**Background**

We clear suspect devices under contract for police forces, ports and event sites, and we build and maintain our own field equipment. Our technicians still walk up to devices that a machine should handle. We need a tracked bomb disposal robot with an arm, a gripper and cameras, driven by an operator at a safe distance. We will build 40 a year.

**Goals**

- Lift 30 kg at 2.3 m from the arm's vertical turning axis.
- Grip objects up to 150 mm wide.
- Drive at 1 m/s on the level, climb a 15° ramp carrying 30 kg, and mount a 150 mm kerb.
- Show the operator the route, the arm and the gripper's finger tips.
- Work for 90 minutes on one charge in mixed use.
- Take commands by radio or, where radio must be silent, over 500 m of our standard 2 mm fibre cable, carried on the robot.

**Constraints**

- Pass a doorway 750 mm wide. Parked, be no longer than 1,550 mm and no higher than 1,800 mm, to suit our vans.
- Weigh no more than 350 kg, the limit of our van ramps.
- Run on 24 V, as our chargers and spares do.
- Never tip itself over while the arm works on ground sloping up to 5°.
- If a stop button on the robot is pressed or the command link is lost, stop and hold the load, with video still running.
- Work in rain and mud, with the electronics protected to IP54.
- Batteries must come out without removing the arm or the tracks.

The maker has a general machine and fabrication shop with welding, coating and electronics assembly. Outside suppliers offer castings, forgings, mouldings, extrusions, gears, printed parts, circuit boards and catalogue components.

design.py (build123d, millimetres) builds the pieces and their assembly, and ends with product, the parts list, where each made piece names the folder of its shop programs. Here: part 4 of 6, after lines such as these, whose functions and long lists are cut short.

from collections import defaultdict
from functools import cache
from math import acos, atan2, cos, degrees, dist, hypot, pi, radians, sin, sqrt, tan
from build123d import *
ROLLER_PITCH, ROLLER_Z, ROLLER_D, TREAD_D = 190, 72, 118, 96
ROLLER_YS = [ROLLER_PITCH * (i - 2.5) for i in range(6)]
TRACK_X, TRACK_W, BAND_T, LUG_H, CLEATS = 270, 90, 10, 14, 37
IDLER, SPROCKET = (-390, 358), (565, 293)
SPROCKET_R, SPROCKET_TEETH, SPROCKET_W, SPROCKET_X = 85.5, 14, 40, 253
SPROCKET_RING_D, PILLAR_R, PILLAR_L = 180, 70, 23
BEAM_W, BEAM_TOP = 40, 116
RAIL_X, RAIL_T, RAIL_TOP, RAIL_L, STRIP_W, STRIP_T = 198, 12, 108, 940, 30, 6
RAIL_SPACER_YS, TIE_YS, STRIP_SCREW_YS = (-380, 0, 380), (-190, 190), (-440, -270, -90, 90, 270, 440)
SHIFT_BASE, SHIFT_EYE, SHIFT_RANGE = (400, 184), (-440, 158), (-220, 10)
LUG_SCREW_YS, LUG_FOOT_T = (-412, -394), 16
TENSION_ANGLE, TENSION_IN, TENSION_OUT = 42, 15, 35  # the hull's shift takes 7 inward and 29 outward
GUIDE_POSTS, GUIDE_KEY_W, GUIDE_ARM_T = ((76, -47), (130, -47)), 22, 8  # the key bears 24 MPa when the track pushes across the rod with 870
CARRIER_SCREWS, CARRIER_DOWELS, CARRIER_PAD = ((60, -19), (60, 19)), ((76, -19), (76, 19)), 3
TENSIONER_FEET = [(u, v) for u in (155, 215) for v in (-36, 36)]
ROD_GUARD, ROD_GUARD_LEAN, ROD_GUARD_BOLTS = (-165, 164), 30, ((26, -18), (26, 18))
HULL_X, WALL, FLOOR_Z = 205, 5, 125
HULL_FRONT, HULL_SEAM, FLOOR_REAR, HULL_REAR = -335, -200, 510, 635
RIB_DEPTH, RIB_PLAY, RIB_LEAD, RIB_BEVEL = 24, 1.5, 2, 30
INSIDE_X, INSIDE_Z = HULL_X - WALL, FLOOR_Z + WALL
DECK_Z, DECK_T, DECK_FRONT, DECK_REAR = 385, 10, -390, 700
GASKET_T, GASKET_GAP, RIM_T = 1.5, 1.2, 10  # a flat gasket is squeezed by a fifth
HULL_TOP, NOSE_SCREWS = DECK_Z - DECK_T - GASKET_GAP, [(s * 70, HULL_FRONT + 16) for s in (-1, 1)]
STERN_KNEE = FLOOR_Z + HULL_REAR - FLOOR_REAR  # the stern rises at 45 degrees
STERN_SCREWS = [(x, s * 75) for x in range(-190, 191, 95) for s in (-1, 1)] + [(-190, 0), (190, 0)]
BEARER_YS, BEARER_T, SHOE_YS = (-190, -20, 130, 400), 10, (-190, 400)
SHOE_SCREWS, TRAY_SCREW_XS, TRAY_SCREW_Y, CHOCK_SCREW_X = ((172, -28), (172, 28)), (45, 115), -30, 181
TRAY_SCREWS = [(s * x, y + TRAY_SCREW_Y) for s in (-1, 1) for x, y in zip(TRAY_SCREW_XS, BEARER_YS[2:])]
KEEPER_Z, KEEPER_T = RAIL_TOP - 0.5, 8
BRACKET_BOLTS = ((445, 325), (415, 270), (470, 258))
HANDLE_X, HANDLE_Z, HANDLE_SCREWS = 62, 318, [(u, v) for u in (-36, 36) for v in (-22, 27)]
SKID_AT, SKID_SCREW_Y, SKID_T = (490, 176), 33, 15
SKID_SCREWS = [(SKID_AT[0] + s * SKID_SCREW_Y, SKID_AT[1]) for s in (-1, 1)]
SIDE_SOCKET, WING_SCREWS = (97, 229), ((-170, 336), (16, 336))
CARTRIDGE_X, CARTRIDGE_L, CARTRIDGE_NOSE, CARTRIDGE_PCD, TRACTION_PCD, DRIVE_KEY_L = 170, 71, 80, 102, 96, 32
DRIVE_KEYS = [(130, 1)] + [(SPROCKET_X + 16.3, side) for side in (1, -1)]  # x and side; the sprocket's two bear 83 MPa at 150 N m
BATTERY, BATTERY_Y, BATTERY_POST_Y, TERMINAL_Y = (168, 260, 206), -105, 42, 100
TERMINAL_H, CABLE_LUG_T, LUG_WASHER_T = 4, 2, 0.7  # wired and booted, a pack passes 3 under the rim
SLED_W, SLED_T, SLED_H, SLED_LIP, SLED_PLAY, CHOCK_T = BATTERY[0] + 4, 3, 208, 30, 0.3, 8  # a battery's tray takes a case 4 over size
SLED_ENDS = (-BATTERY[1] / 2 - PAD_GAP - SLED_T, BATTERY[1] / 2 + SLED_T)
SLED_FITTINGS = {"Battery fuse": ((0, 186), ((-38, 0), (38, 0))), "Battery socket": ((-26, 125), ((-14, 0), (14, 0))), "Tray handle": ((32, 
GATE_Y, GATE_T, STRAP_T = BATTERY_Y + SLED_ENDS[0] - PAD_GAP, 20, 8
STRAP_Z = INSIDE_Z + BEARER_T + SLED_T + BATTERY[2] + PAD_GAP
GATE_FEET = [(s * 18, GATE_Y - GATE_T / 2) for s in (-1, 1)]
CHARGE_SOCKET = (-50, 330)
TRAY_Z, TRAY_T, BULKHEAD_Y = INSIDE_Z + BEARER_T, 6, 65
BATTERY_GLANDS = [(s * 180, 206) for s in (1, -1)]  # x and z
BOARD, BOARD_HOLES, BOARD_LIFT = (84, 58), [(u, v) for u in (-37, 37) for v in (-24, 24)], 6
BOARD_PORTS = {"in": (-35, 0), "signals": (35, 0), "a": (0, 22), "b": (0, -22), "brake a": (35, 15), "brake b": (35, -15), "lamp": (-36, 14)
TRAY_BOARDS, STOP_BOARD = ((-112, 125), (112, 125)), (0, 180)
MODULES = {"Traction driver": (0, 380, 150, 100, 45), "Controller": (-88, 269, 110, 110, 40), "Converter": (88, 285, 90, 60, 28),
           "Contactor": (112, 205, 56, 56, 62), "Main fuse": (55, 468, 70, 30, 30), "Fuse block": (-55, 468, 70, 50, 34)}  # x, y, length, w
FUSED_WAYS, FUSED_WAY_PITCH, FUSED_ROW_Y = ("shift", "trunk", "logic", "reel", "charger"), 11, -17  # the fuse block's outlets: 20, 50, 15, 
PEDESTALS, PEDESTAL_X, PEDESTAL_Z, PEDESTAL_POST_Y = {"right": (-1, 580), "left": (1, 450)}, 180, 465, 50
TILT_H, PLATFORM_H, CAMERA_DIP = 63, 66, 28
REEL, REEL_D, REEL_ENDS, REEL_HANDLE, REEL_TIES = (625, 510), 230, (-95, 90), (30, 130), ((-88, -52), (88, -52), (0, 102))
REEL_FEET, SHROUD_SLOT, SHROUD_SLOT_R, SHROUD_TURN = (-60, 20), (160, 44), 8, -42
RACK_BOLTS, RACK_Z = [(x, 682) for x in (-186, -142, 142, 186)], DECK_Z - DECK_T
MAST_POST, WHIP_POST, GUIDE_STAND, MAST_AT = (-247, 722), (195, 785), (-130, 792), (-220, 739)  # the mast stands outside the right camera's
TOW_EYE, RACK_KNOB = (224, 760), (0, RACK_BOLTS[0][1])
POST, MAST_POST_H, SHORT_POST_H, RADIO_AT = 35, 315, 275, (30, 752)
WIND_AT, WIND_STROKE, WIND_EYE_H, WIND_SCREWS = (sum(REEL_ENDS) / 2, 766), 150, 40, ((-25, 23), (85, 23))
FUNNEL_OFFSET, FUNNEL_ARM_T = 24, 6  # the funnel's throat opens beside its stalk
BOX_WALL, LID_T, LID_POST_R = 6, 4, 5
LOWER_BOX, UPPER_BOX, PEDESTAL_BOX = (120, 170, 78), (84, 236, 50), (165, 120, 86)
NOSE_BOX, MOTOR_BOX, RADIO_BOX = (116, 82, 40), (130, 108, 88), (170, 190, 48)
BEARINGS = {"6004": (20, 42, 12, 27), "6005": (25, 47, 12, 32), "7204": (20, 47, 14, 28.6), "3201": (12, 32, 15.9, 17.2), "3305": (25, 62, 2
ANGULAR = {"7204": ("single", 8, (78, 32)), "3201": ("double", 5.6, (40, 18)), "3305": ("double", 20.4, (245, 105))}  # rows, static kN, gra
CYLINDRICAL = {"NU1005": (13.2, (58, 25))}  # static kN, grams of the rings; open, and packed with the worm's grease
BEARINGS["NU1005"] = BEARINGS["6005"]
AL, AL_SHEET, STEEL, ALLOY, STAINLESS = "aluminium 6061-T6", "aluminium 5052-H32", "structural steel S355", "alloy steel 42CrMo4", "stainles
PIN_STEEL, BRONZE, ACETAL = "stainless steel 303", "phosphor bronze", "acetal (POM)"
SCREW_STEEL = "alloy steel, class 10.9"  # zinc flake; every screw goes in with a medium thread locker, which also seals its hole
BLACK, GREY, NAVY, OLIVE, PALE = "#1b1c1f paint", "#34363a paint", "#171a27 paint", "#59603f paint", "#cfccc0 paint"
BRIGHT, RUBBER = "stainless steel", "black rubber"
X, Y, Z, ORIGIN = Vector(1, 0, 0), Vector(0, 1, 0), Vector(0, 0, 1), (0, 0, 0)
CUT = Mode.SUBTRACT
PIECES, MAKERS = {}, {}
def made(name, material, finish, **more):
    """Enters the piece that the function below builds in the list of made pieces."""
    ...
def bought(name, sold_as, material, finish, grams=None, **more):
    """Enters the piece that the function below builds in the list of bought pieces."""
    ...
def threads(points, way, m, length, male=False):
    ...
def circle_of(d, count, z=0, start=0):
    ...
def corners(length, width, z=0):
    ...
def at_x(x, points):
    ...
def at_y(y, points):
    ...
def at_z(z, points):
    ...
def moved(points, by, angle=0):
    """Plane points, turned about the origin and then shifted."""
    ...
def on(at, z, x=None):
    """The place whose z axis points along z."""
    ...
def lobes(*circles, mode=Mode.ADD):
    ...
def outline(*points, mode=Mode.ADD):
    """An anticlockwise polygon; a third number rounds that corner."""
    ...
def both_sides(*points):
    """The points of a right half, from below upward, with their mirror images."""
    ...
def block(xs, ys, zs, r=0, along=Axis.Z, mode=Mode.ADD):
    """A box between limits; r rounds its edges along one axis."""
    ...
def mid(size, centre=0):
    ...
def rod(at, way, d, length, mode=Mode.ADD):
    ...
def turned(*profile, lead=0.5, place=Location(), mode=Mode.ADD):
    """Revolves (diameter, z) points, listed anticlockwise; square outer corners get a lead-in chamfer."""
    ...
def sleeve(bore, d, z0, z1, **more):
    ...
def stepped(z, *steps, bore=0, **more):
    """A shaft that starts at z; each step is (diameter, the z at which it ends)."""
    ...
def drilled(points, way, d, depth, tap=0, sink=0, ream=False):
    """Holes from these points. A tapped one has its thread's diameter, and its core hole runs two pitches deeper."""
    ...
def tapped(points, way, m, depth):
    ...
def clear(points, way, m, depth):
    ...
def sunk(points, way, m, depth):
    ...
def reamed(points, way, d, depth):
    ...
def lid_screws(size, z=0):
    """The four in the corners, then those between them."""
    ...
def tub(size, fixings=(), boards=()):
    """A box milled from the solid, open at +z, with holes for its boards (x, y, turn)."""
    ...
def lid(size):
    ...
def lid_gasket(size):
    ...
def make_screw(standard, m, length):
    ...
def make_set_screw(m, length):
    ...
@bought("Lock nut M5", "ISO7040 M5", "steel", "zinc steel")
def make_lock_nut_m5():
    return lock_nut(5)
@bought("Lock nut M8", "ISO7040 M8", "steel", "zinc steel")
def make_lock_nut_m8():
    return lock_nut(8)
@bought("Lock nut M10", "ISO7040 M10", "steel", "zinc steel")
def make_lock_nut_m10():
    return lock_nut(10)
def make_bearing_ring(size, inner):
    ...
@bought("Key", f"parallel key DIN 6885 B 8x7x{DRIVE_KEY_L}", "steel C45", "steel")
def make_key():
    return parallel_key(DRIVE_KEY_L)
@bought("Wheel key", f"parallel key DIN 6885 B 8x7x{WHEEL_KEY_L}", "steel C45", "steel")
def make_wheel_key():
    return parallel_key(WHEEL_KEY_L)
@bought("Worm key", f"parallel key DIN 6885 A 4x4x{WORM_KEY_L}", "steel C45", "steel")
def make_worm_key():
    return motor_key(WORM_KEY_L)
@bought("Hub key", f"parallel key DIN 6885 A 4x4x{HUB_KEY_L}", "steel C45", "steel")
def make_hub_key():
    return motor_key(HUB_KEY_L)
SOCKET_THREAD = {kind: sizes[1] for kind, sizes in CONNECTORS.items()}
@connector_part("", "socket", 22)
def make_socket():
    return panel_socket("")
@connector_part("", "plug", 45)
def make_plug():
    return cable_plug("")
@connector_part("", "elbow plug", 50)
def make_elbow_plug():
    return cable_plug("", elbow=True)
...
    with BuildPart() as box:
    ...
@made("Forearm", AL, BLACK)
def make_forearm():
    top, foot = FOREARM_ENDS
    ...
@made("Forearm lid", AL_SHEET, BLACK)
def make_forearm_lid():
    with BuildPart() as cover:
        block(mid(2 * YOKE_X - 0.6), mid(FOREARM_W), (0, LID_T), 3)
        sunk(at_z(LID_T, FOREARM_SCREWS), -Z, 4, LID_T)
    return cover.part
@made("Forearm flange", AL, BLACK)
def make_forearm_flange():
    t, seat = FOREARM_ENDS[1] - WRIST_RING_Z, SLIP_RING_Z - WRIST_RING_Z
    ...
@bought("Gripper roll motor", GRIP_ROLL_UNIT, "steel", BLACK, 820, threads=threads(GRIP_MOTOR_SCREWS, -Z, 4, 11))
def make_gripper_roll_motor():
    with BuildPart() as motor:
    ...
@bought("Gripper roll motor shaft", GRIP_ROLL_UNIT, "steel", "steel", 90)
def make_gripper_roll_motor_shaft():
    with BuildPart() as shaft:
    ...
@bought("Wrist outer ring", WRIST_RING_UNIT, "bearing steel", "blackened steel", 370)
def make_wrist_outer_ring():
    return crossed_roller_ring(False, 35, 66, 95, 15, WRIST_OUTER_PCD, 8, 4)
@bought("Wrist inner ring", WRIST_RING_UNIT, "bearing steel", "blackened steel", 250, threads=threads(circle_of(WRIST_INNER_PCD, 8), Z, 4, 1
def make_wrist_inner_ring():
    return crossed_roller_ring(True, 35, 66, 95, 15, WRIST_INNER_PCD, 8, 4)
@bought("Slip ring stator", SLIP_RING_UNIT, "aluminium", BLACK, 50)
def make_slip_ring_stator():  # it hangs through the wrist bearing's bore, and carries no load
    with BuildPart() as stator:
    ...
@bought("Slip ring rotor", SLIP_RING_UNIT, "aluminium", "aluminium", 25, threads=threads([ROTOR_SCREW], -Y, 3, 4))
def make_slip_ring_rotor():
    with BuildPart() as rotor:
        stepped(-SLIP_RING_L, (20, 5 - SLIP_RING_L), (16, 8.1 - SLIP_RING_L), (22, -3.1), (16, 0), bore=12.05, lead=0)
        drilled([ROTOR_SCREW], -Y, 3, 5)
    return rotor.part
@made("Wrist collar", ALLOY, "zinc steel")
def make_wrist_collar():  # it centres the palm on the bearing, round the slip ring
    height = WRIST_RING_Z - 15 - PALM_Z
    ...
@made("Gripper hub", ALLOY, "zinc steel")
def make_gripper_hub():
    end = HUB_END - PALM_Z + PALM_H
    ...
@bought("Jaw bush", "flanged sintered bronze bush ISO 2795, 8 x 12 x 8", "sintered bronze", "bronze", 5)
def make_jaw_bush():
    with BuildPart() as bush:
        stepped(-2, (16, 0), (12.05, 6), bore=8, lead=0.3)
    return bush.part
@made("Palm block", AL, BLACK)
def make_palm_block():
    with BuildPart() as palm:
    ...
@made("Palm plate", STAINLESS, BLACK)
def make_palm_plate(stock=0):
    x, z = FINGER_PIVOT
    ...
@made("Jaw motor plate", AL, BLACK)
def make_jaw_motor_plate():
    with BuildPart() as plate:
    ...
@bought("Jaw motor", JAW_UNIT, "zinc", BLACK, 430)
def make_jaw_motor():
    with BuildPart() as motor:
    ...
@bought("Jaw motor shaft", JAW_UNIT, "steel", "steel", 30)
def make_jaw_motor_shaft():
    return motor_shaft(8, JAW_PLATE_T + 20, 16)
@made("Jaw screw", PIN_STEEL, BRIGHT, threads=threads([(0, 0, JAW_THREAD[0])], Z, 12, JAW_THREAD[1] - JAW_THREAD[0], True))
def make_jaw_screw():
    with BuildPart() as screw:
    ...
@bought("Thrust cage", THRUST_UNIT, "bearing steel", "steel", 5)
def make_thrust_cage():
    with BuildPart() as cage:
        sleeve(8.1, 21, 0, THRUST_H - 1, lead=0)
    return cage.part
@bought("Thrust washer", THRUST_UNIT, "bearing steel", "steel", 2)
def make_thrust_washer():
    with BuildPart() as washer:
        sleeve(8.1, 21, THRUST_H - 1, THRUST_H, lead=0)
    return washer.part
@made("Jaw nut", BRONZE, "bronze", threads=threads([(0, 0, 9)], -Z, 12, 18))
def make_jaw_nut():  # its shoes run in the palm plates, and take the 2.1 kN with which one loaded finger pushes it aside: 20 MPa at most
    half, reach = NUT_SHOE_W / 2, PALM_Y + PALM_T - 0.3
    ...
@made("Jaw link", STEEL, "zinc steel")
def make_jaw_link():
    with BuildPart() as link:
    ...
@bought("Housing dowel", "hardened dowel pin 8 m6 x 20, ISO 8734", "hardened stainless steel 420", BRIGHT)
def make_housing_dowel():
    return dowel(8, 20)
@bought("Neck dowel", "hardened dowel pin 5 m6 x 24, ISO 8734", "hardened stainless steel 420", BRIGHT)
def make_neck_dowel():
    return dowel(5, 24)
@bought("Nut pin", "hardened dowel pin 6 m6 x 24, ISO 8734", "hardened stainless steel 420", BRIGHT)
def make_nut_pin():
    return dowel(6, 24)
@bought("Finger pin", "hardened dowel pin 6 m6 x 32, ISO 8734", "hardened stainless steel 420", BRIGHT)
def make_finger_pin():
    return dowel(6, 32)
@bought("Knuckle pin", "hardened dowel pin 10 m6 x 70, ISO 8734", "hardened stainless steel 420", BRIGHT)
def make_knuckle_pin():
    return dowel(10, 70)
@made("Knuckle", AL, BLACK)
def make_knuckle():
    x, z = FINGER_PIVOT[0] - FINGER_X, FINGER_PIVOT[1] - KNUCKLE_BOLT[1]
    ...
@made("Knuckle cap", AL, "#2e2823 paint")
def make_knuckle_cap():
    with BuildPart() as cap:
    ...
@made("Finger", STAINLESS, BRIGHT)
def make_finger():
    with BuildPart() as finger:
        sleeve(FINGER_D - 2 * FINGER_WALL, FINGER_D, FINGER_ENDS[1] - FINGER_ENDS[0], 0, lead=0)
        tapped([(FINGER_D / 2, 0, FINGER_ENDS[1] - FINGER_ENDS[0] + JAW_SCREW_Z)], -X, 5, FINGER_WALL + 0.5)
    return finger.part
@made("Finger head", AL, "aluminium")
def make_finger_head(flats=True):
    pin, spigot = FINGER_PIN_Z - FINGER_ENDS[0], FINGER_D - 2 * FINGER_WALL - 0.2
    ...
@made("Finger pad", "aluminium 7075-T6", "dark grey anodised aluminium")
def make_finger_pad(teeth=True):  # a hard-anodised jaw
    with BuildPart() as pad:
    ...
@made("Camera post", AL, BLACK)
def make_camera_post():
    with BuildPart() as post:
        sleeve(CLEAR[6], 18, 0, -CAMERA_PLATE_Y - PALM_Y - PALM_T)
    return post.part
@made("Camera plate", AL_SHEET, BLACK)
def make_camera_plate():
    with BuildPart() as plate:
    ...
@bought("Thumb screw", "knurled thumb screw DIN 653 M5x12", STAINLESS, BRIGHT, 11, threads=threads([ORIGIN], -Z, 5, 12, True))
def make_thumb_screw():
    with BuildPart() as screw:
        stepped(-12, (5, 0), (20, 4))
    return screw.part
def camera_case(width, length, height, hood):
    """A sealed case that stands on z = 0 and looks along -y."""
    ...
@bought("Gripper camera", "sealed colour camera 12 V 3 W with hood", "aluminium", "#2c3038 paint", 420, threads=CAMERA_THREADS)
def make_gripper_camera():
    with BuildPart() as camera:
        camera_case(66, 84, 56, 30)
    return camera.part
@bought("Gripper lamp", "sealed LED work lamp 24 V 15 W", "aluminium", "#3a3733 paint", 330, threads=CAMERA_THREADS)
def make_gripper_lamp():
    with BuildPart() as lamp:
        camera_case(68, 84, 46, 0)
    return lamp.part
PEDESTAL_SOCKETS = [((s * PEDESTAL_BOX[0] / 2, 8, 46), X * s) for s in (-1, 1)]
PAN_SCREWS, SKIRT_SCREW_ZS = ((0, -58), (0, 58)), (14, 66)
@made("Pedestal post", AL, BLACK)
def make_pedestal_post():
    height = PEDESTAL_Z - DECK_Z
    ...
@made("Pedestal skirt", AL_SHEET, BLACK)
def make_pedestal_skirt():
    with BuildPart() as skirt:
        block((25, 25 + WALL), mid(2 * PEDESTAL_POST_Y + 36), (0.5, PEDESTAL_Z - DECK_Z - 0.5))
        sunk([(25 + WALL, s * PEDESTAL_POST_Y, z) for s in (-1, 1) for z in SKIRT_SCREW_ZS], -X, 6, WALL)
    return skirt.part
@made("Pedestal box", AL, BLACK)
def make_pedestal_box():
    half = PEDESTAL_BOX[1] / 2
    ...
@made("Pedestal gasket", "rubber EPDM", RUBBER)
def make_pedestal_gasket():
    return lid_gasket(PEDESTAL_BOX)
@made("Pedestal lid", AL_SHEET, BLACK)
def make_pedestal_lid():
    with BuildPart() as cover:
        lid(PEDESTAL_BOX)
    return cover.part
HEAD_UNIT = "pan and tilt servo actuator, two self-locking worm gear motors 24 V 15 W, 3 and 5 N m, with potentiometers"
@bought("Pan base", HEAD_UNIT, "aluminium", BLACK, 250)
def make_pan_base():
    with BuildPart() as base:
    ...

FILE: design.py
@bought("Pan body", HEAD_UNIT, "aluminium", PALE, 1100)
def make_pan_body():
    with BuildPart() as body:
        with BuildSketch(Plane.YZ):
            outline(*both_sides((42, 10.1, 4), (42, TILT_H + 40, 24)))
        extrude(amount=41, both=True)
        fillet(body.faces().filter_by(Axis.X).edges(), 3)
        stepped(10, (30.1, 16), (40.1, 22.1), lead=0, mode=CUT)
        stepped(-52, (44, -47.2), (20, 47.2), (44, 52), lead=1, place=on((0, 0, TILT_H), X))
        stepped(42, (24, 54), (16, 60), place=on((0, 0, 30), Y))
    return body.part


@bought("Tilt yoke", HEAD_UNIT, "aluminium", PALE, 300)
def make_tilt_yoke():
    with BuildPart() as yoke:
        with BuildSketch(Plane.YZ):
            lobes((0, 0, 27), (44, PLATFORM_H - 3, 3), (-44, PLATFORM_H - 3, 3))
            Circle(10.05, mode=CUT)
        extrude(amount=47, both=True)
        block(mid(83), mid(100), (-30, PLATFORM_H - 5), mode=CUT)
        drilled(at_z(PLATFORM_H, HEAD_CAMERA_SCREWS), -Z, 5, 5)
    return yoke.part


HEAD_CAMERA_SCREWS = ((-37, 36), (37, 36), (-37, -36), (37, -36))

PIECES["Tilt yoke"]["threads"] = threads(at_z(PLATFORM_H, HEAD_CAMERA_SCREWS), -Z, 5, 5)
SPOT_SCREWS = ((-26, 0), (26, 0))


@bought("Head camera", "sealed zoom camera 12 V 5 W with hood", "aluminium", BLACK, 850, threads=threads(at_z(74, SPOT_SCREWS), -Z, 4, 8))
def make_head_camera():
    with BuildPart() as camera:
        camera_case(62, 120, 72, 22)
        block(mid(88), mid(88), (0, 5), 6)
        for s in (-1, 1):
            stepped(33, (44, 39), (20, 44), lead=1.5, place=on((0, 0, 40), X * s))
        clear(at_z(0, HEAD_CAMERA_SCREWS), Z, 5, 5)
        drilled(at_z(74, SPOT_SCREWS), -Z, 4, 8)
    return camera.part


@bought("Spot lamp", "sealed spot lamp 24 V 20 W", "aluminium", BLACK, 380)
def make_spot_lamp():
    with BuildPart() as lamp:
        block(mid(42), (-38, 86), (0, 52), 5, Axis.Y)
        block(mid(62), mid(30), (0, 4), 4)
        sleeve(34, 42, 0, 8, place=on((0, -38, 28), -Y))
        stepped(0, (20, 14), (14, 26), place=on((0, 86, 28), Y))
        clear(at_z(0, SPOT_SCREWS), Z, 4, 4)
    return lamp.part


REEL_MOTOR_SCREWS = corners(50, 50)


@made("Reel base", AL_SHEET, BLACK)
def make_reel_base():
    with BuildPart() as base:
        block(mid(258), (-82, 64), (0, WALL), 8)
        clear(at_z(WALL, REEL_BOLTS), -Z, 6, WALL)
        sunk(at_z(0, REEL_SCREWS), Z, 5, WALL)
    return base.part


@made("Reel cheek", AL, BLACK)
def make_reel_cheek():
    foot = DECK_Z + WALL - REEL[1]
    with BuildPart() as cheek:
        with BuildSketch(Plane.YZ):
            lobes((-78, foot, 0), (60, foot, 0), (0, 0, REEL_D / 2 + 2))
            lobes((*REEL_HANDLE, 12), (20, 90, 26))
        extrude(amount=5, both=True)
        reamed([(5, 0, 0)], -X, 23, 10)
        clear(at_x(5, (*REEL_TIES, REEL_HANDLE)), -X, 6, 10)
        tapped(at_x(5, REEL_MOTOR_SCREWS), -X, 4, 10)
        tapped([(0, y, foot) for y in REEL_FEET], Z, 5, 12)
    return cheek.part


REEL_L = REEL_ENDS[1] - REEL_ENDS[0]


@made("Reel tie", AL, GREY)
def make_reel_tie():
    return tie_bar(14, REEL_L, 6, 14)


@made("Reel shroud", AL, OLIVE)
def make_reel_shroud():
    with BuildPart() as shroud:
        sleeve(REEL_D - 6, REEL_D, *mid(REEL_L), lead=0, place=on(ORIGIN, X))
        block(*map(mid, SHROUD_SLOT), (0, REEL_D), SHROUD_SLOT_R, mode=CUT)  # the fibre passes clear of its edges, and is threaded through it
    return shroud.part


@made("Spool core", ACETAL, "black plastic")
def make_spool_core():
    half = REEL_L / 2
    with BuildPart() as core:
        stepped(-half - 9, (22.85, 0.5 - half), (36, 12 - half), (70, half - 12), (36, half - 0.5), (22.85, half + 9))
        reamed([(0, 0, half + 9)], -Z, 12.02, 24)
        drilled([(0, 0, -half - 9)], Z, 8, 50)  # the fibre's inner end
        drilled([(35, 0, 34 - half)], -X, 6, 33)
        tapped([(18, 0, half - 5)], -X, 5, 13)
        for s in (-1, 1):
            tapped(circle_of(54, 3, s * (half - 12), 60), Z * -s, 4, 11)
    return core.part


@made("Spool flange", AL_SHEET, "aluminium")
def make_spool_flange():
    with BuildPart() as flange:
        sleeve(36.3, 184, 0, 3, lead=0)
        clear(circle_of(54, 3, 0, 60), Z, 4, 3)
    return flange.part


REEL_UNIT = "flat gear motor 24 V 50 W, gearbox 8:1, 375 rpm, 1 N m, back-drivable, with RS-485 encoder"


@bought("Reel motor", REEL_UNIT, "aluminium", BLACK, 420)
def make_reel_motor():
    with BuildPart() as motor:
        block(mid(62), mid(62), (-5, 0), 6)
        stepped(-52, (58, -5), lead=1.5)
        stepped(-30, (20.1, -5), (12.1, 0), lead=0, mode=CUT)
        clear(REEL_MOTOR_SCREWS, -Z, 4, 5)
    return motor.part


@bought("Reel motor shaft", REEL_UNIT, "steel", "steel", 60)
def make_reel_motor_shaft():
    return motor_shaft(12, 22, 16)


@bought("Rotary joint", "fibre optic rotary joint, flanged", STAINLESS, BRIGHT, 90)
def make_rotary_joint():
    with BuildPart() as joint:
        block(mid(62), mid(62), (-5, 0), 6)
        stepped(-20, (22, -5))
        clear(REEL_MOTOR_SCREWS, -Z, 4, 5)
    return joint.part


WIND_UNIT = f"level wind: linear slide actuator 24 V 10 W, 50 N, 25 mm/s, stroke {WIND_STROKE}, with potentiometer and ceramic guide eye"


@bought("Level wind", WIND_UNIT, "aluminium", BLACK, 420)
def make_level_wind():
    half = WIND_STROKE / 2 + 14
    with BuildPart() as wind:
        block((-half - 8, half + 8), (-13, 30), (0, 4), 3)
        block((-half - 8, -half), mid(26), (4, 26))
        block((half, half + 8), mid(26), (4, 28))
        rod((-half, 0, 15), X, 10, 2 * half)
        stepped(half + 8, (25, half + 58), lead=1, place=on((0, 0, 15), X))
        clear(at_z(0, WIND_SCREWS), Z, 5, 4)
    return wind.part


@bought("Level wind carriage", WIND_UNIT, "aluminium", "aluminium", 40)
def make_level_wind_carriage():
    with BuildPart() as carriage:
        block(mid(28), mid(24), (4.1, 26))
        with BuildSketch(Plane.XZ):
            lobes((-12, 26, 0), (12, 26, 0), (0, WIND_EYE_H, 12))
        extrude(amount=4, both=True)
        rod((-14, 0, 15), X, 10.1, 28, CUT)
        turned((0, -4), (17, -4), (11, -1), (11, 1), (17, 4), (0, 4), lead=0, place=on((0, 0, WIND_EYE_H), Y), mode=CUT)
    return carriage.part


RADIO_SCREWS, POST_FOOT_SCREWS = ((-60, 28), (60, 28)), ((-26, -24), (26, 24))
RADIO_SOCKETS = {name: ((s * RADIO_BOX[0] / 2, y, 30), X * s, elbow, kind) for name, s, y, elbow, kind in
                 (("radio mast", 1, 10, Y, "coax"), ("radio whip", -1, 10, Y, "coax"), ("radio supply", -1, -54, -Z, "signal"), ("radio fibre", 1, -54, -Z, "fibre"))}


@made("Rack", AL, BLACK)
def make_rack():
    with BuildPart() as rack:
        with BuildSketch():
            outline(*both_sides((HULL_X, 667, 5), (HULL_X, 688, 5), (283, 688, 8), (283, 770, 12), (222, 816, 12)))
        extrude(amount=-DECK_T)
        clear(at_z(0, [*RACK_BOLTS, RACK_KNOB]), -Z, 8, DECK_T)
        tapped(at_z(0, [TOW_EYE]), -Z, 10, DECK_T)
        clear(at_z(0, (MAST_POST, WHIP_POST, GUIDE_STAND)), -Z, 10, DECK_T)
        clear(at_z(0, moved(RADIO_SCREWS, RADIO_AT) + moved(POST_FOOT_SCREWS, MAST_POST)), -Z, 5, DECK_T)
    return rack.part


@bought("Rack knob", "star knob DIN 6336, 50 mm, with stud M8 x 18", "plastic", "black plastic", 40, threads=threads([ORIGIN], -Z, 8, 18, True))
def make_rack_knob():  # it holds the rack while its screws go in
    with BuildPart() as knob:
        with BuildSketch(Plane.XY.offset(17)) as star:
            Circle(25)
            with PolarLocations(28, 7):
                Circle(7, mode=CUT)
            fillet(star.vertices(), 3)
        extrude(amount=15)
        stepped(-18, (8, 0), (22, 18))
    return knob.part


@bought("Eye bolt", "swivel eye bolt M10 x 24, class 10.9, rated 400 kg in any direction", "steel", "blackened steel", 110, threads=threads([ORIGIN], -Z, 10, 24, True))
def make_eye_bolt():  # dragging the braked robot takes 270 kg; the ring turns into the pull, and is drawn fixed
    with BuildPart() as bolt:
        stepped(-24, (10, 0), (26, 8))
        with Locations(Plane.XZ * Pos(0, 23)):
            Torus(17, 4.5)
    return bolt.part


@made("Radio box", AL, BLACK)
def make_radio_box():
    with BuildPart() as box:
        tub(RADIO_BOX)
        tapped([(x, -RADIO_BOX[1] / 2, z) for x, z in RADIO_SCREWS], Y, 5, BOX_WALL)
        tapped([(s * 67, 0, 0) for s in (-1, 1)], Z, 4, BOX_WALL)
        tapped([(RADIO_AT[0] - WIND_AT[0] - x, RADIO_BOX[1] / 2, WIND_AT[1] + y - RADIO_AT[1]) for x, y in WIND_SCREWS], -Y, 5, BOX_WALL)
        for at, way, _, kind in RADIO_SOCKETS.values():
            tapped([at], -way, SOCKET_THREAD[kind], BOX_WALL + LID_POST_R)
    return box.part


@made("Radio gasket", "rubber EPDM", RUBBER)
def make_radio_gasket():
    return lid_gasket(RADIO_BOX)


@made("Radio lid", AL_SHEET, BLACK)
def make_radio_lid():
    with BuildPart() as cover:
        lid(RADIO_BOX)
    return cover.part


def square_post(height):
    with BuildPart() as post:
        block(mid(POST), mid(POST), (0, height))
        tapped([ORIGIN], Z, 10, 24)
        tapped([(0, 0, height)], -Z, 10, 24)
    return post.part


@made("Mast post", AL, BLACK)
def make_mast_post():
    return square_post(MAST_POST_H - 10)


@made("Short post", AL, BLACK)
def make_short_post():
    return square_post(SHORT_POST_H)


@made("Post foot", AL, BLACK)
def make_post_foot():
    with BuildPart() as foot:
        with BuildSketch():
            RectangleRounded(68, 64, 8)
            Rectangle(POST + 0.3, POST + 0.3, mode=CUT)
            with Locations(*corners(POST - 6, POST - 6)):
                Circle(6.5, mode=CUT)
        extrude(amount=80)
        tapped(at_z(0, POST_FOOT_SCREWS), Z, 5, 12)
    return foot.part


@made("Mast plate", STEEL, BLACK)
def make_mast_plate():
    mast = Vector(MAST_AT) - Vector(MAST_POST)
    with BuildPart() as plate:
        with BuildSketch():
            lobes((0, 0, 21), (mast.X, mast.Y, 18))
        extrude(amount=10)
        clear([(0, 0, 10)], -Z, 10, 10)
        tapped([mast + Z * 10], -Z, 16, 10)
    return plate.part


MAST_UNIT = "video antenna on a 330 mm mast, M16 coaxial foot"


@bought("Mast", MAST_UNIT, "glass fibre", "#4f7d4a paint", 260, threads=threads([ORIGIN], -Z, 16, 12, True))
def make_mast():
    with BuildPart() as mast:
        turned((0, -32), (14, -32), (14, -12), (16, -12), (16, 0), (25, 0), (25, 48), (30, 48), (30, 58), (22, 58), (22, 110), (17, 114), (17, 326), (40, 332), (92, 336), (92, 350), (0, 350))
    return mast.part


@bought("Radome", MAST_UNIT, "plastic", "#dcd9cf plastic", 240)
def make_radome():
    with BuildPart() as radome:
        rod((0, 0, 350), Z, 89, 98)
        fillet(radome.edges().sort_by(Axis.Z)[-1], 5)
    return radome.part


@bought("Whip aerial", "whip aerial 450 mm, M10 stud", "steel", BLACK, 160, threads=threads([ORIGIN], -Z, 10, 16, True))
def make_whip_aerial():
    with BuildPart() as whip:
        turned((0, -16), (10, -16), (10, 0), (26, 0), (26, 36), (14, 44), (13, 150), (7, 190), (5, 440), (8, 442), (8, 450), (0, 450))
    return whip.part


STALK_H, STALK_LEAN = 190, 40
STALK_TIP = Location((-40 * (1 - cos(radians(STALK_LEAN))), 0, STALK_H + 40 * sin(radians(STALK_LEAN))), (0, -STALK_LEAN, 0))


@bought("Guide stalk", "gooseneck 14 x 220, M10 studs", "steel", "#c9c6bb paint", 190,
        threads=threads([ORIGIN], -Z, 10, 16, True) + threads([STALK_TIP.position], STALK_TIP.z_axis.direction, 10, 8, True))
def make_guide_stalk():
    with BuildPart() as stalk:
        stepped(-16, (10, 0), (20, 14), (14, STALK_H), lead=0)
        with BuildSketch(Plane.XY.offset(STALK_H)):
            Circle(7)
        revolve(axis=Axis((-40, 0, STALK_H), -Y), revolution_arc=STALK_LEAN)
        stepped(0, (10, 8), lead=0, place=STALK_TIP)
    return stalk.part


@made("Funnel arm", AL_SHEET, GREY)
def make_funnel_arm():
    with BuildPart() as arm:
        with BuildSketch():
            lobes((0, 0, 11), (0, FUNNEL_OFFSET, 16))
        extrude(amount=FUNNEL_ARM_T)
        tapped([ORIGIN], Z, 10, FUNNEL_ARM_T)
        reamed([(0, FUNNEL_OFFSET, 0)], Z, 20, FUNNEL_ARM_T)
    return arm.part


@made("Guide funnel", ACETAL, "#55565a plastic")
def make_guide_funnel():
    with BuildPart() as funnel:
        turned((16, 0), (20.06, 0), (20.06, FUNNEL_ARM_T), (24, FUNNEL_ARM_T), (24, 17), (82, 47), (82, 50), (76, 50), (24, 23), (17, 18), (14, 12), (14, 2))
    return funnel.part


# Assembly
PLACES, BODIES = defaultdict(list), defaultdict(list, {"running gear": []})
JOINS, JOINTS, LOOPS, COUPLES, DRIVES, STOPS, ENDS = [], [], [], [], [], [], {}
CAP, BUTTON, FLUSH = ("Cap screw", "ISO4762"), ("Button screw", "ISO7380"), ("Countersunk screw", "ISO10642")
HERE = Location()


class Bench:
    """A sub-assembly: it takes places in its own frame, and keeps the order in which its pieces go on."""

    def __init__(self, name, body, frame=HERE, steps=None):
        self.name, self.body, self.frame, self.steps = name, body, frame, [] if steps is None else steps

    def at(self, place=HERE, body=None):
        return Bench(self.name, body or self.body, self.frame * place, self.steps)

    def aside(self, name, place=HERE, body=None):
        return Bench(name, body or self.body, self.frame * place)

    def point(self, p=ORIGIN):
        return (self.frame * Pos(p)).position

    def way(self, v):
        return self.point(v) - self.point()

    def place(self, piece, place=HERE, body=None):
        PLACES[piece].append(self.frame * place)
        BODIES[body or self.body].append(copy := f"{piece}-{len(PLACES[piece])}")
        return copy

    def step(self, copies, *moves):
        self.steps.append({"put": copies, **({"path": [self.way(m) for m in moves]} if self.steps else {})})
        return copies

    def put(self, piece, place=HERE, move=Z * 100, body=None):
        return self.step([self.place(piece, place, body)], move)[0]

    def many(self, piece, places, move=Z * 100):
        return self.step([self.place(piece, p) for p in places], move)

    def unit(self, fixed, moving, body, move=Z * 100, place=HERE):
        """A bought unit: its case, and the part that moves with another body."""
        return self.step([self.place(fixed), self.place(moving, place, body)], move)

    def mount(self, bench, *moves):
        self.steps.append({"group": bench.name, "steps": bench.steps})
        self.steps.append({"put": ["@" + bench.name], **({"path": [self.way(m) for m in moves]} if moves else {})})

    def screws(self, kind, m, length, points, way, *then):
        piece = f"{kind[0]} M{m}x{length}"
        bought(piece, f"{kind[1]} M{m}x{length}", SCREW_STEEL, "zinc steel")(lambda: make_screw(kind[1], m, length))
        return self.step([self.place(piece, on(p, way)) for p in points], way * (length + 3), *then)

    def nuts(self, m, points, way, travel=45):
        return self.many(f"Lock nut M{m}", [on(p, way) for p in points], way * travel)

    def set_screw(self, tip, way, m=5, length=6):
        piece = f"Set screw M{m}x{length}"
        bought(piece, f"ISO4026 M{m}x{length}", "alloy steel, class 45H", "zinc steel")(lambda: make_set_screw(m, length))
        return self.put(piece, on(Vector(tip) + way * length, way), way * 14)

    def key(self, piece, z, side):
        self.put(piece, Location((0, 0, z), (0, 0, 90 - 90 * side)), X * side * 30)

    def end_washer(self, at, way, kind=BUTTON, m=8, washer="End washer"):
        self.put(washer, on(at, way), way * 8)
        self.screws(kind, m, 2 * m, [Vector(at) + way * 3], way)

    def bearing(self, size, at, way, body):
        """A rolling bearing that stands on its shoulder at this point."""
        sold_as, grams = f"BEARING {size}", (None, None)
        if size in ANGULAR:
            (rows, static, grams), (bore, outside, width, _) = ANGULAR[size], BEARINGS[size]
            sold_as = f"sealed {rows}-row angular contact ball bearing {size}, {bore} x {outside} x {width}, static {static} kN"
        elif size in CYLINDRICAL:
            (static, grams), (bore, outside, width, _) = CYLINDRICAL[size], BEARINGS[size]
            sold_as = f"cylindrical roller bearing {size}, {bore} x {outside} x {width}, static {static} kN"
        for name, inner in (("outer", False), ("inner", True)):
            bought(f"Bearing {size} {name}", sold_as, "bearing steel", "steel", grams[inner])(lambda inner=inner: make_bearing_ring(size, inner))
        return self.at(on(at, way)).unit(f"Bearing {size} outer", f"Bearing {size} inner", body, Z * 90)

    def joint(self, name, kind, parent, at, axis, span=None, moves=None, **more):
        JOINTS.append({"name": name, "type": kind, "on": parent, "moves": moves or name, "at": self.point(at), "axis": self.way(axis), **({"range": span} if span else {}), **more})

    def board(self, name, x, y, z, turn=0):
        seat = self.at(Location((x, y, z), (0, 0, turn)))
        seat.put("Board frame")
        seat.put(BOARD_KINDS.get(name, "Driver board"), Pos(0, 0, BOARD_LIFT))
        seat.screws(CAP, 3, 12, at_z(BOARD_LIFT + 1.6, BOARD_HOLES), Z)
        for port, at in BOARD_PORTS.items():
            seat.end(f"{name} board {port}", (*at, BOARD_LIFT + 11), Z)

    def shut(self, name, size, wired_lid=None):
        self.put(name + " gasket", Pos(0, 0, size[2]), Z * 30)
        if wired_lid:
            self.mount(wired_lid, Z * 60)
        else:
            self.put(name + " lid", Pos(0, 0, size[2] + GASKET_GAP), Z * 30)
        self.screws(BUTTON, 4, 12, lid_screws(size, size[2] + GASKET_GAP + LID_T), Z)

    def end(self, name, at, way):
        """Where a lead leaves a plug or a gland."""
        ENDS[name] = (self.body, self.point(at), self.way(way))

    def socket(self, name, at, way, elbow=None, kind=""):
        seat = self.at(on(at, way, elbow))
        seat.put(f"{kind} socket".strip().capitalize(), move=Z * 12)
        seat.end(name + " pins", (0, 0, -6), -Z)

    def plug(self, name, at, way, elbow=None, kind="", capped=False):
        seat, part = self.at(on(at, way, elbow)), "dust cap" if capped else "elbow plug" if elbow else "plug"
        seat.put(f"{kind} {part}".strip().capitalize(), move=Z * 14)
        seat.end(name, *(((24, 0, 41), X) if elbow else ((0, 0, 50), Z)))

    def connector(self, name, at, way, elbow=None, kind="", capped=False):
        self.socket(name, at, way, elbow, kind)
        self.plug(name, at, way, elbow, kind, capped)


def join(how, first, *others):
    JOINS.extend([other, first, how] for other in others)


def drive(joint, by, rated, peak, speed, brake=True):
    DRIVES.append({"joint": joint, "by": by, "rated": rated, "peak": peak, "speed": speed, "brake": brake})


def actuator(bench, kind, name, parent, base, child, eye, move, pin_way=X):
    """An actuator between two pins, given in the robot's frame."""
    base, eye, (closed, stroke, _, case, motor_angle, centres) = Vector(base), Vector(eye), ACTUATORS[kind]
    length = (eye - base).length
    seat = Bench(bench.name, name, on(base, eye - base, pin_way), bench.steps)
    pair = bench.step([seat.place(f"{kind} actuator"), seat.place(f"{kind} actuator rod", Pos(0, 0, length), name + " rod")], move)
    gland = Vector(34, 26 * base.X / TRACK_X, case) if kind == "Shift" else Vector(centres, 0, case + 97)
    seat.end(name, gland.rotate(Axis.Z, motor_angle), Z)
    seat.joint(name, "hinge", parent, ORIGIN, X)
    seat.joint(name + " rod", "slide", name, ORIGIN, Z, (closed - length, closed + stroke - length))
    LOOPS.append({"between": [name + " rod", child], "at": eye, "axis": X})
    return pair


def wheel_set(bench, holder, name, parent, tight=1):
    """A live axle in two bearings, with its inner roller; z points outward, and tight is the side of the pressed seat."""
    first = bench.bearing("6004", (0, 0, 8), Z, name)
    axle = bench.put("Axle", move=Z * -120, body=name)
    second = bench.bearing("6004", (0, 0, -8), -Z, name)
    join("press", holder, (first if tight > 0 else second)[0])
    join("press", axle, first[1], second[1])
    bench.joint(name, "hinge", parent, ORIGIN, Z * bench.way(Z).X)
    return roller(bench.at(Rot(180, 0, 0), name))


def roller(bench):
    wheel = bench.put("Roller", Pos(0, 0, BEAM_W / 2), Z * 45)
    bench.end_washer((0, 0, BEAM_W / 2 + 31), Z)
    return wheel


SIDES = {"left": 1, "right": -1}


def sideways(s, x, t):
    """Places a side plate of thickness t outside x."""
    return Pos(x if s > 0 else -x - t, 0, 0)


def outward(s, x, yz, x_dir=None):
    return on((s * x, *yz), X * s, x_dir)


STERN = on((0, (FLOOR_REAR + HULL_REAR) / 2, (FLOOR_Z + STERN_KNEE) / 2), Y - Z) * Pos(0, 0, -LID_T - GASKET_GAP)


def build_hull(robot):
    shell = robot.aside("hull weldment")  # TIG fillet welds
    floor = shell.put("Hull floor", Pos(0, 0, FLOOR_Z))
    bearers = shell.many("Floor bearer", [Pos(0, y, INSIDE_Z) for y in BEARER_YS])
    sides = shell.many("Hull side", [sideways(s, INSIDE_X, WALL) for s in (1, -1)])
    back = shell.put("Hull back", Pos(0, HULL_REAR, 0), Y * 100)
    stern = shell.at(STERN).put("Stern frame", move=Z * -400)
    bulkhead = shell.put("Bulkhead", Pos(0, BULKHEAD_Y, INSIDE_Z), Z * 280)
    rim = shell.put("Hull rim", Pos(0, 0, HULL_TOP))
    flange = shell.put("Bulkhead flange", Pos(0, 0, HULL_TOP))
    join("weld", floor, *bearers, *sides, stern, bulkhead)
    join("weld", back, rim, stern)
    join("weld", bulkhead, rim, flange)
    join("weld", rim, flange)
    for side in sides:
        join("weld", side, back, stern, rim, bulkhead)
    robot.mount(shell)
    robot.many("Cable gland", [on((x, BULKHEAD_Y - WALL / 2, z), -Y) for x, z in BATTERY_GLANDS], Y * -40)
    robot.connector("charger", at_y(HULL_REAR, [CHARGE_SOCKET])[0], Y, capped=True)

    tray = robot.aside("electronics", Pos(0, 0, TRAY_Z))
    tray.put("Electronics tray")
    for name, at in MODULES.items():
        tray.put(name, Pos(*at[:2], TRAY_T))
        tray.screws(CAP, 4, 10, at_z(TRAY_T + 5, module_screws(name, at)), Z)
        for i in range(6):
            tray.end(f"{name.lower()} {i + 1}", (at[0] + (i - 2.5) * (at[2] - 24) / 5, at[1], TRAY_T + at[4] + 8), Z)
    x, y, _, _, height = MODULES["Fuse block"]
    for i, way in enumerate(FUSED_WAYS, -2):
        tray.end(f"{way} fuse", (x + i * FUSED_WAY_PITCH, y + FUSED_ROW_Y, TRAY_T + height + 8), Z)
    for name, at in zip(("shift", "reel", "stop"), (*TRAY_BOARDS, STOP_BOARD)):
        tray.board(name, *at, TRAY_T)
    robot.mount(tray, Z * 16, Y * 600)  # through the stern
    robot.screws(CAP, 6, 14, at_z(TRAY_Z + TRAY_T, TRAY_SCREWS), Z)


SPROCKETS = {}
KEY_WAY = Vector(0, 1, 0).rotate(Axis.X, SPROCKET_CLOCK)
TENSION_WAY = Vector(0, 1, 0).rotate(Axis.X, -TENSION_ANGLE)


def build_traction(robot, side, s):
    name, axis = f"{side} track", outward(s, 0, SPROCKET, -Y)
    unit = robot.aside(f"{side} traction unit", axis)
    keyed = Bench(unit.name, name, outward(s, 0, SPROCKET, KEY_WAY), unit.steps)
    cartridge = unit.put("Bearing cartridge", Pos(0, 0, CARTRIDGE_X))
    first = unit.bearing("6005", (0, 0, CARTRIDGE_X + 12), -Z, name)
    shaft = keyed.put("Drive shaft", move=Z * 160)
    second = unit.bearing("3305", (0, 0, CARTRIDGE_X + OUTBOARD_SEAT), Z, name)
    keyed.put("Seal sleeve", Pos(0, 0, CARTRIDGE_X + CARTRIDGE_L))
    join("press", cartridge, first[0], second[0])
    nose = unit.at(Pos(0, 0, CARTRIDGE_X + CARTRIDGE_L))
    join("press", nose.put("Bearing cap"), nose.put("Shaft seal", Pos(0, 0, BEARING_CAP_T - 7)))
    nose.screws(FLUSH, 4, 20, at_z(BEARING_CAP_T, BEARING_CAP_SCREWS), Z)
    for x, key_side in DRIVE_KEYS:
        keyed.key("Key", x, key_side)
    join("press", shaft, first[1], second[1])
    motor = unit.step([unit.place("Traction motor", Pos(0, 0, CARTRIDGE_X)), keyed.place("Traction motor hub", Pos(0, 0, CARTRIDGE_X))], Z * -100)
    unit.screws(CAP, 8, 90, at_z(CARTRIDGE_X - 76, TRACTION_BOLTS), -Z)
    unit.end(f"{side} traction motor", (280, 0, CARTRIDGE_X - 50), X)
    robot.mount(unit, X * -s * 115, Y * -20, Z * 250)
    robot.at(axis).screws(CAP, 8, 20, circle_of(CARTRIDGE_PCD, 4, HULL_X), Z)
    hub = robot.at(outward(s, SPROCKET_X, SPROCKET, KEY_WAY), name)
    SPROCKETS[side] = hub.put("Sprocket")
    hub.end_washer((0, 0, 33), Z, CAP)
    robot.joint(name, "hinge", "hull", (s * TRACK_X, *SPROCKET), X)
    drive(name, motor, 48, 150, 780)


def build_flank(robot, side, s):
    """The tensioner with its idler, and the shift actuator."""
    out, face, slider = X * s, HULL_X + 8, f"{side} tensioner"
    robot.put("Actuator bracket", sideways(s, HULL_X, 15), out * 100)
    robot.screws(CAP, 8, 30, at_x(s * (HULL_X + 15), BRACKET_BOLTS), out)
    robot.nuts(8, at_x(s * INSIDE_X, BRACKET_BOLTS), -out)
    robot.put("Stern skid", sideways(s, HULL_X, SKID_T), out * 100)
    robot.screws(CAP, 8, 30, at_x(s * (HULL_X + SKID_T), SKID_SCREWS), out)
    robot.nuts(8, at_x(s * INSIDE_X, SKID_SCREWS), -out)
    robot.put("Actuator stud", outward(s, HULL_X, SHIFT_BASE), out * 100)
    robot.screws(CAP, 12, 25, at_x(s * INSIDE_X, [SHIFT_BASE]), -out, Z * 40 - out * 40, Z * 200)
    robot.many("Wing screw", [outward(s, HULL_X, p, TENSION_WAY) for p in WING_SCREWS], out * 20)
    robot.connector(f"{side} flank", (s * HULL_X, *SIDE_SOCKET), out, Vector(0, 0.8, -0.6))

    slope = Pos(0, *IDLER) * Rot(-TENSION_ANGLE, 0, 0)
    bench = robot.aside(f"{side} tensioner set")
    axis = bench.at(outward(s, TRACK_X, IDLER, TENSION_WAY))
    bench.put(f"{side.title()} tensioner plate", sideways(s, HULL_X, 8))
    posts = tensioner_points(GUIDE_POSTS)
    guide = bench.at(outward(s, face, [sum(pair) / 2 for pair in zip(*posts)], TENSION_WAY))
    guide.put("Guide block")
    bench.many("Guide post", [outward(s, face, p) for p in posts], out * 100)
    bench.screws(FLUSH, 8, 20, at_x(s * HULL_X, posts), -out)
    guide.put("Guide key", Pos(0, 0, GUIDE_TIP - GUIDE_KEY_T))
    ram = axis.aside(f"{side} idler set")
    spring = ram.unit("Tensioner", "Tensioner rod", slider)
    carrier = ram.put("Idler carrier", move=X * -60, body=slider)
    wheel_set(ram.at(body=slider), carrier, f"{side} idler", slider)
    bench.mount(ram, out * 150)
    axis.screws(CAP, 6, 16, at_z(face + 9 - TRACK_X, TENSIONER_FEET), Z)
    arm = bench.put("Slotted arm", sideways(s, face + GUIDE_POST_L, GUIDE_ARM_T) * slope, out * 60, slider)
    pad = axis.at(Pos(0, 0, BEAM_W / 2 + CARRIER_PAD + GUIDE_ARM_T), slider)
    join("press", arm, *pad.many("Housing dowel", [on(p, -Z) for p in at_z(0, CARRIER_DOWELS)], Z * 30))
    pad.screws(CAP, 8, 25, at_z(0, CARRIER_SCREWS), Z)
    for p in at_x(s * (face + GUIDE_TIP), posts):
        bench.end_washer(p, out, CAP)
    robot.mount(bench, out * 120)
    # As the hull shifts, the idler takes up the track; the track is drawn in one shape
    axis.joint(slider, "slide", "hull", ORIGIN, X, (-TENSION_OUT, TENSION_IN), holds_by=spring)
    STOPS.extend({"joint": slider, "at": at, "between": spring} for at in (-TENSION_OUT, TENSION_IN))
    robot.put("Wear strip", sideways(s, face, 8) * slope, out * 120)
    robot.screws(BUTTON, 8, 35, at_x(s * (face + 8), TENSIONER_BOLTS[:2]), out)
    robot.nuts(8, at_x(s * INSIDE_X, TENSIONER_BOLTS[:2]), -out)

    strut = robot.aside(f"{side} shift set")
    pair = actuator(strut, "Shift", f"{side} shift actuator", "hull", (s * TRACK_X, *SHIFT_BASE), "running gear", (s * TRACK_X, *SHIFT_EYE), out)
    strut.put("Rod guard", on((s * TRACK_X, *ROD_GUARD), Y.rotate(Axis.X, ROD_GUARD_LEAN), -out), Vector(0, *SHIFT_EYE) * 0.45 - Vector(0, *SHIFT_BASE) * 0.45)
    robot.mount(strut, out * 130)
    robot.screws(CAP, 8, 30, at_x(s * INSIDE_X, GUARD_BOLT_POINTS), -out, Z * 40 - out * 50, Z * 220)
    robot.nuts(8, at_x(s * (face + ROD_GUARD_T), GUARD_BOLT_POINTS), out, 16)
    robot.end_washer((s * (TRACK_X + 10.2), *SHIFT_BASE), out, CAP)
    return pair

def build_running_gear(robot):
    gear = robot.aside("running gear", body="running gear")
    gear.many("Cross tie", [Pos(0, y, ROLLER_Z - 4) for y in TIE_YS])
    for side, s in SIDES.items():
        out, rail = X * s, gear.at(Location((s * (RAIL_X + RAIL_T / 2), 0, 0), (0, 0, 90 - 90 * s)))
        rail.put("Slide rail", move=X * 60)
        rail.screws(CAP, 12, 35, [(RAIL_T / 2, y, ROLLER_Z - 4) for y in TIE_YS], X)
        rail.put("Slide strip", Pos(0, 0, RAIL_TOP))
        rail.screws(FLUSH, 6, 20, [(0, y, RAIL_TOP + STRIP_T) for y in STRIP_SCREW_YS], Z)
        rail.many("Rail spacer", [on((RAIL_T / 2, y, ROLLER_Z + 4), X) for y in RAIL_SPACER_YS], X * 60)
        bench = gear.aside(f"{side} roller beam")
        beam = bench.put("Roller beam", Pos(s * TRACK_X, 0, 0))
        bench.put("Rod lug", Pos(s * TRACK_X, *SHIFT_EYE))
        bench.screws(CAP, 8, 30, [(s * TRACK_X, y, BEAM_TOP + LUG_FOOT_T) for y in LUG_SCREW_YS], Z)
        for i, y in enumerate(ROLLER_YS, 1):
            wheel_set(bench.at(outward(s, TRACK_X, (y, ROLLER_Z))), beam, f"{side} roller {i}", "running gear", s)
        gear.mount(bench, out * 100)
        rail.screws(CAP, 12, 80, [(-RAIL_T / 2, y, ROLLER_Z + 4) for y in RAIL_SPACER_YS], -X)
    shoes = [Location((0, y, 0), (0, 0, turn)) for y in SHOE_YS for turn in (0, 180)]
    robot.many("Slide shoe", shoes, Z * -60)
    robot.mount(gear, Z * -120)
    robot.many("Shoe keeper", [p * Pos(0, 0, KEEPER_Z) for p in shoes], Z * -12)
    robot.screws(CAP, 8, 40, [(p * Pos(q)).position for p in shoes for q in at_z(KEEPER_Z - KEEPER_T, SHOE_SCREWS)], -Z)
    for side, s in SIDES.items():
        fixed = robot.at(outward(s, TRACK_X, SHIFT_EYE), "running gear")
        pinned(fixed, f"{side} lug pin", "Lug pin", BEAM_W / 2)
        # The tensioner is strapped in while the track goes on. The track runs round, and turns the idler and the two end rollers
        track = robot.put("Track", on((s * TRACK_X, 0, 0), X), X * s * 150, "running gear")
        rollers = [roller(robot.at(outward(s, TRACK_X, (y, ROLLER_Z)), f"{side} roller {i}")) for i, y in enumerate(ROLLER_YS, 1)]
        idler = roller(robot.at(outward(s, TRACK_X, IDLER), f"{side} idler"))
        hub = robot.at(outward(s, SPROCKET_X, SPROCKET, KEY_WAY), f"{side} track")
        hub.many("Pillar", [Pos(p) for p in SPROCKET_PILLARS])
        hub.put("Sprocket ring", Pos(0, 0, SPROCKET_W + PILLAR_L))
        hub.screws(FLUSH, 5, 40, at_z(SPROCKET_W + PILLAR_L + 8, SPROCKET_PILLARS), Z)
        for name, wheel in ((f"{side} idler", idler), (f"{side} roller 1", rollers[0]), (f"{side} roller 6", rollers[-1])):
            COUPLES.append({"follows": name, "drive": f"{side} track", "between": [wheel, SPROCKETS[side]], "belt": track})


def pinned(bench, name, piece, half, kind=CAP):
    """A pin along z that goes in with one washer on, and then takes the other."""
    pin = bench.aside(name)
    pin.put(piece)
    pin.end_washer((0, 0, half), Z, kind)
    bench.mount(pin, Z * (2 * half + 30))
    bench.end_washer((0, 0, -half), -Z, kind)


def build_battery_bay(robot):
    for s in (1, -1):
        robot.step([robot.place("Battery chock", Location((0, BATTERY_Y, TRAY_Z + CHOCK_T / 2), (0, 90 - 90 * s, 0)))], X * -s * 50, Z * 300)
        robot.screws(BUTTON, 6, 16, [(s * CHOCK_SCREW_X, y, TRAY_Z + CHOCK_T) for y in BEARER_YS[:2]], Z, X * -s * 50, Z * 280)
    post = robot.aside("battery post set")  # it goes down beside the bulkhead's flange, and then in under it
    post.put("Battery post", Pos(0, BATTERY_POST_Y, INSIDE_Z))
    post.end_washer((0, BATTERY_POST_Y, STRAP_Z + STRAP_T), Z)
    robot.mount(post, X * 70 - Y * 4, Z * 300)
    robot.screws(BUTTON, 8, 20, [(0, BATTERY_POST_Y, FLOOR_Z)], -Z)


def battery_pack(robot, side, s):
    """A battery in its tray, wired to its fuse and socket on the bench."""
    pack = robot.aside(f"{side} battery pack", Pos(s * SLED_W / 2, BATTERY_Y, TRAY_Z))
    tray = pack.put("Battery tray", Rot(0, 0, 90))
    seats = {piece: pack.at(on((u, SLED_ENDS[0], v), -Y)) for piece, ((u, v), _) in SLED_FITTINGS.items()}
    fittings = {}
    for piece, seat in seats.items():
        fittings[piece] = seat.put(piece)
        seat.screws(FLUSH, 4, 10, at_z(-SLED_T, fitting_screws(piece)), -Z)
    join("glue", tray, pack.put("Battery pad", on((0, SLED_ENDS[0] + SLED_T, 107), Y), Y * 50))
    battery = pack.put("Battery", Pos(0, 0, SLED_T), Z * 250)
    join("rests", tray, battery)
    for pole, y in (("plus", -TERMINAL_Y), ("minus", TERMINAL_Y)):
        post = pack.at(Location((0, y, SLED_T + BATTERY[2] + TERMINAL_H), (0, 0, 0 if y < 0 else 180)))
        post.put("Cable lug", move=Z * 20)
        post.put("Lug washer", Pos(0, 0, CABLE_LUG_T), Z * 20)
        post.screws(BUTTON, 6, 12, [(0, 0, CABLE_LUG_T + LUG_WASHER_T)], Z)
        join("press", battery, post.put("Terminal boot", move=Z * 20))
        post.end(f"{side} battery {pole}", (28, 0, 0.5), X)
    seats["Battery fuse"].end(f"{side} fuse in", (30, 14, 13), Y)
    seats["Battery fuse"].end(f"{side} fuse out", (-13, -14, 13), -Y)
    for pole, u in (("plus", 1), ("minus", -1)):
        seats["Battery socket"].end(f"{side} socket {pole}", (u * 13, 22, 13), Y)
        seats["Battery socket"].end(f"{side} plug {pole}", (u * 13, -68, 13), -Y)
    robot.mount(pack, Y * -600)
    for bearer in ("Floor bearer-1", "Floor bearer-2"):
        join("rests", bearer, tray)
    return seats["Battery socket"], fittings["Battery socket"]


def close_hull(robot):
    """The batteries slide in from the front, on the finished robot, and are strapped down and plugged in; then nose and stern are shut."""
    sockets = [battery_pack(robot, side, s) for side, s in SIDES.items()]
    clamp = robot.aside("battery clamp")
    join("glue", clamp.put("Battery gate"), clamp.at(on((0, GATE_Y, TRAY_Z + 107), Y)).put("Battery pad"))
    strap = clamp.put("Battery strap")
    clamp.screws(FLUSH, 8, 20, at_z(STRAP_Z + STRAP_T, GATE_FEET), Z)
    join("glue", strap, clamp.at(on((0, BATTERY_Y, STRAP_Z), -Z)).put("Battery pad"))
    robot.mount(clamp, Y * -480)
    robot.screws(BUTTON, 8, 20, at_z(FLOOR_Z, GATE_FEET), -Z)
    for seat, socket in sockets:
        join("press", socket, seat.step([seat.place("Battery plug")], Y * -22, Z * 200)[0])  # its sprung contacts grip
    weld = robot.aside("nose weldment")  # TIG fillet welds
    join("weld", weld.put("Hull nose", on((0, HULL_FRONT, 0), Y, -X)), weld.put("Nose rib", Pos(0, 0, INSIDE_Z), Y * 150),
         weld.put("Upper nose rib", Pos(0, 0, HULL_TOP - 2 * RIM_T - RIB_PLAY), Y * 150))
    door = robot.aside("battery door")
    door.mount(weld)
    for s in (1, -1):
        front = door.at(on((s * HANDLE_X, HULL_FRONT, HANDLE_Z), -Y))
        front.put("Chest handle")
        front.screws(BUTTON, 5, 16, at_z(3, HANDLE_SCREWS), Z)
        front.nuts(5, at_z(-WALL, HANDLE_SCREWS), -Z)
    robot.mount(door, Y * -360)
    robot.screws(FLUSH, 8, 30, at_z(DECK_Z, NOSE_SCREWS), Z)
    robot.screws(BUTTON, 8, 16, at_z(FLOOR_Z, NOSE_SCREWS), -Z)
    stern = robot.at(STERN)
    stern.put("Stern gasket", move=Z * 60)
    stern.put("Stern cover", Pos(0, 0, GASKET_GAP), Z * 60)
    stern.screws(FLUSH, 5, 12, at_z(GASKET_GAP + LID_T, STERN_SCREWS), Z)


def build_pedestal(deck, side, s, y):
    base = deck.at(Location((s * PEDESTAL_X, y, 0), (0, 0, 90 - 90 * s)))
    base.many("Pedestal post", [Pos(0, v * PEDESTAL_POST_Y, 0) for v in (-1, 1)])
    base.screws(FLUSH, 8, 25, [(-14, v * PEDESTAL_POST_Y, -DECK_T) for v in (-1, 1)], -Z)
    base.put("Pedestal skirt", move=X * 50)
    base.screws(FLUSH, 6, 16, [(25 + WALL, v * PEDESTAL_POST_Y, z) for v in (-1, 1) for z in SKIRT_SCREW_ZS], X)


def build_pedestal_box(robot, side, s, y):
    base, height = robot.at(Location((s * PEDESTAL_X, y, DECK_Z), (0, 0, 90 - 90 * s))), PEDESTAL_Z - DECK_Z
    box = base.at(on((-45, 0, height + PEDESTAL_BOX[1] / 2), X))
    box.put("Pedestal box", move=Y * 100)
    base.screws(CAP, 8, 20, [(-14, v * PEDESTAL_POST_Y, height + BOX_WALL) for v in (-1, 1)], Z)
    box.board(f"{side} head", 0, 0, BOX_WALL)
    for at, way in PEDESTAL_SOCKETS:
        rear = box.way(way).Y > 0
        box.connector(f"{side} pedestal {'rear' if rear else 'front'}", at, way, Y if rear else -Z, "signal")
    box.shut("Pedestal", PEDESTAL_BOX)


def build_camera_head(robot, side, s, y):
    pan, tilt = f"{side} pan", f"{side} tilt"
    base = robot.at(Pos(s * PEDESTAL_X, y, PEDESTAL_Z + PEDESTAL_BOX[1]))
    yoke = base.at(Location((0, 0, TILT_H), (CAMERA_DIP, 0, 0)), tilt)
    head = base.step([base.place("Pan base"), base.place("Pan body", body=pan), yoke.place("Tilt yoke")], Z * 100)
    base.screws(FLUSH, 6, 10, at_z(4, PAN_SCREWS), Z)
    top = yoke.at(Pos(0, 0, PLATFORM_H))
    top.put("Head camera")
    top.screws(CAP, 5, 10, at_z(5, HEAD_CAMERA_SCREWS), Z)
    top.end(f"{side} camera", (0, 86, 36), Y)
    base.at(body=pan).end(f"{side} head", (0, 60, 30), Y)
    if side == "right":
        top.put("Spot lamp", Pos(0, 0, 74))
        top.screws(CAP, 4, 10, at_z(78, SPOT_SCREWS), Z)
        top.end("spot lamp", (0, 112, 102), Y)
    base.joint(pan, "hinge", "hull", ORIGIN, Z, (-175, 175))  # the right camera passes the mast unless it looks steeply up or down
    yoke.joint(tilt, "hinge", pan, ORIGIN, X, (-60 - CAMERA_DIP, 60 - CAMERA_DIP))
    drive(pan, head[:2], 3, 4, 30)  # self-locking worms are the brakes of both
    drive(tilt, head[1:], 5, 6, 20)
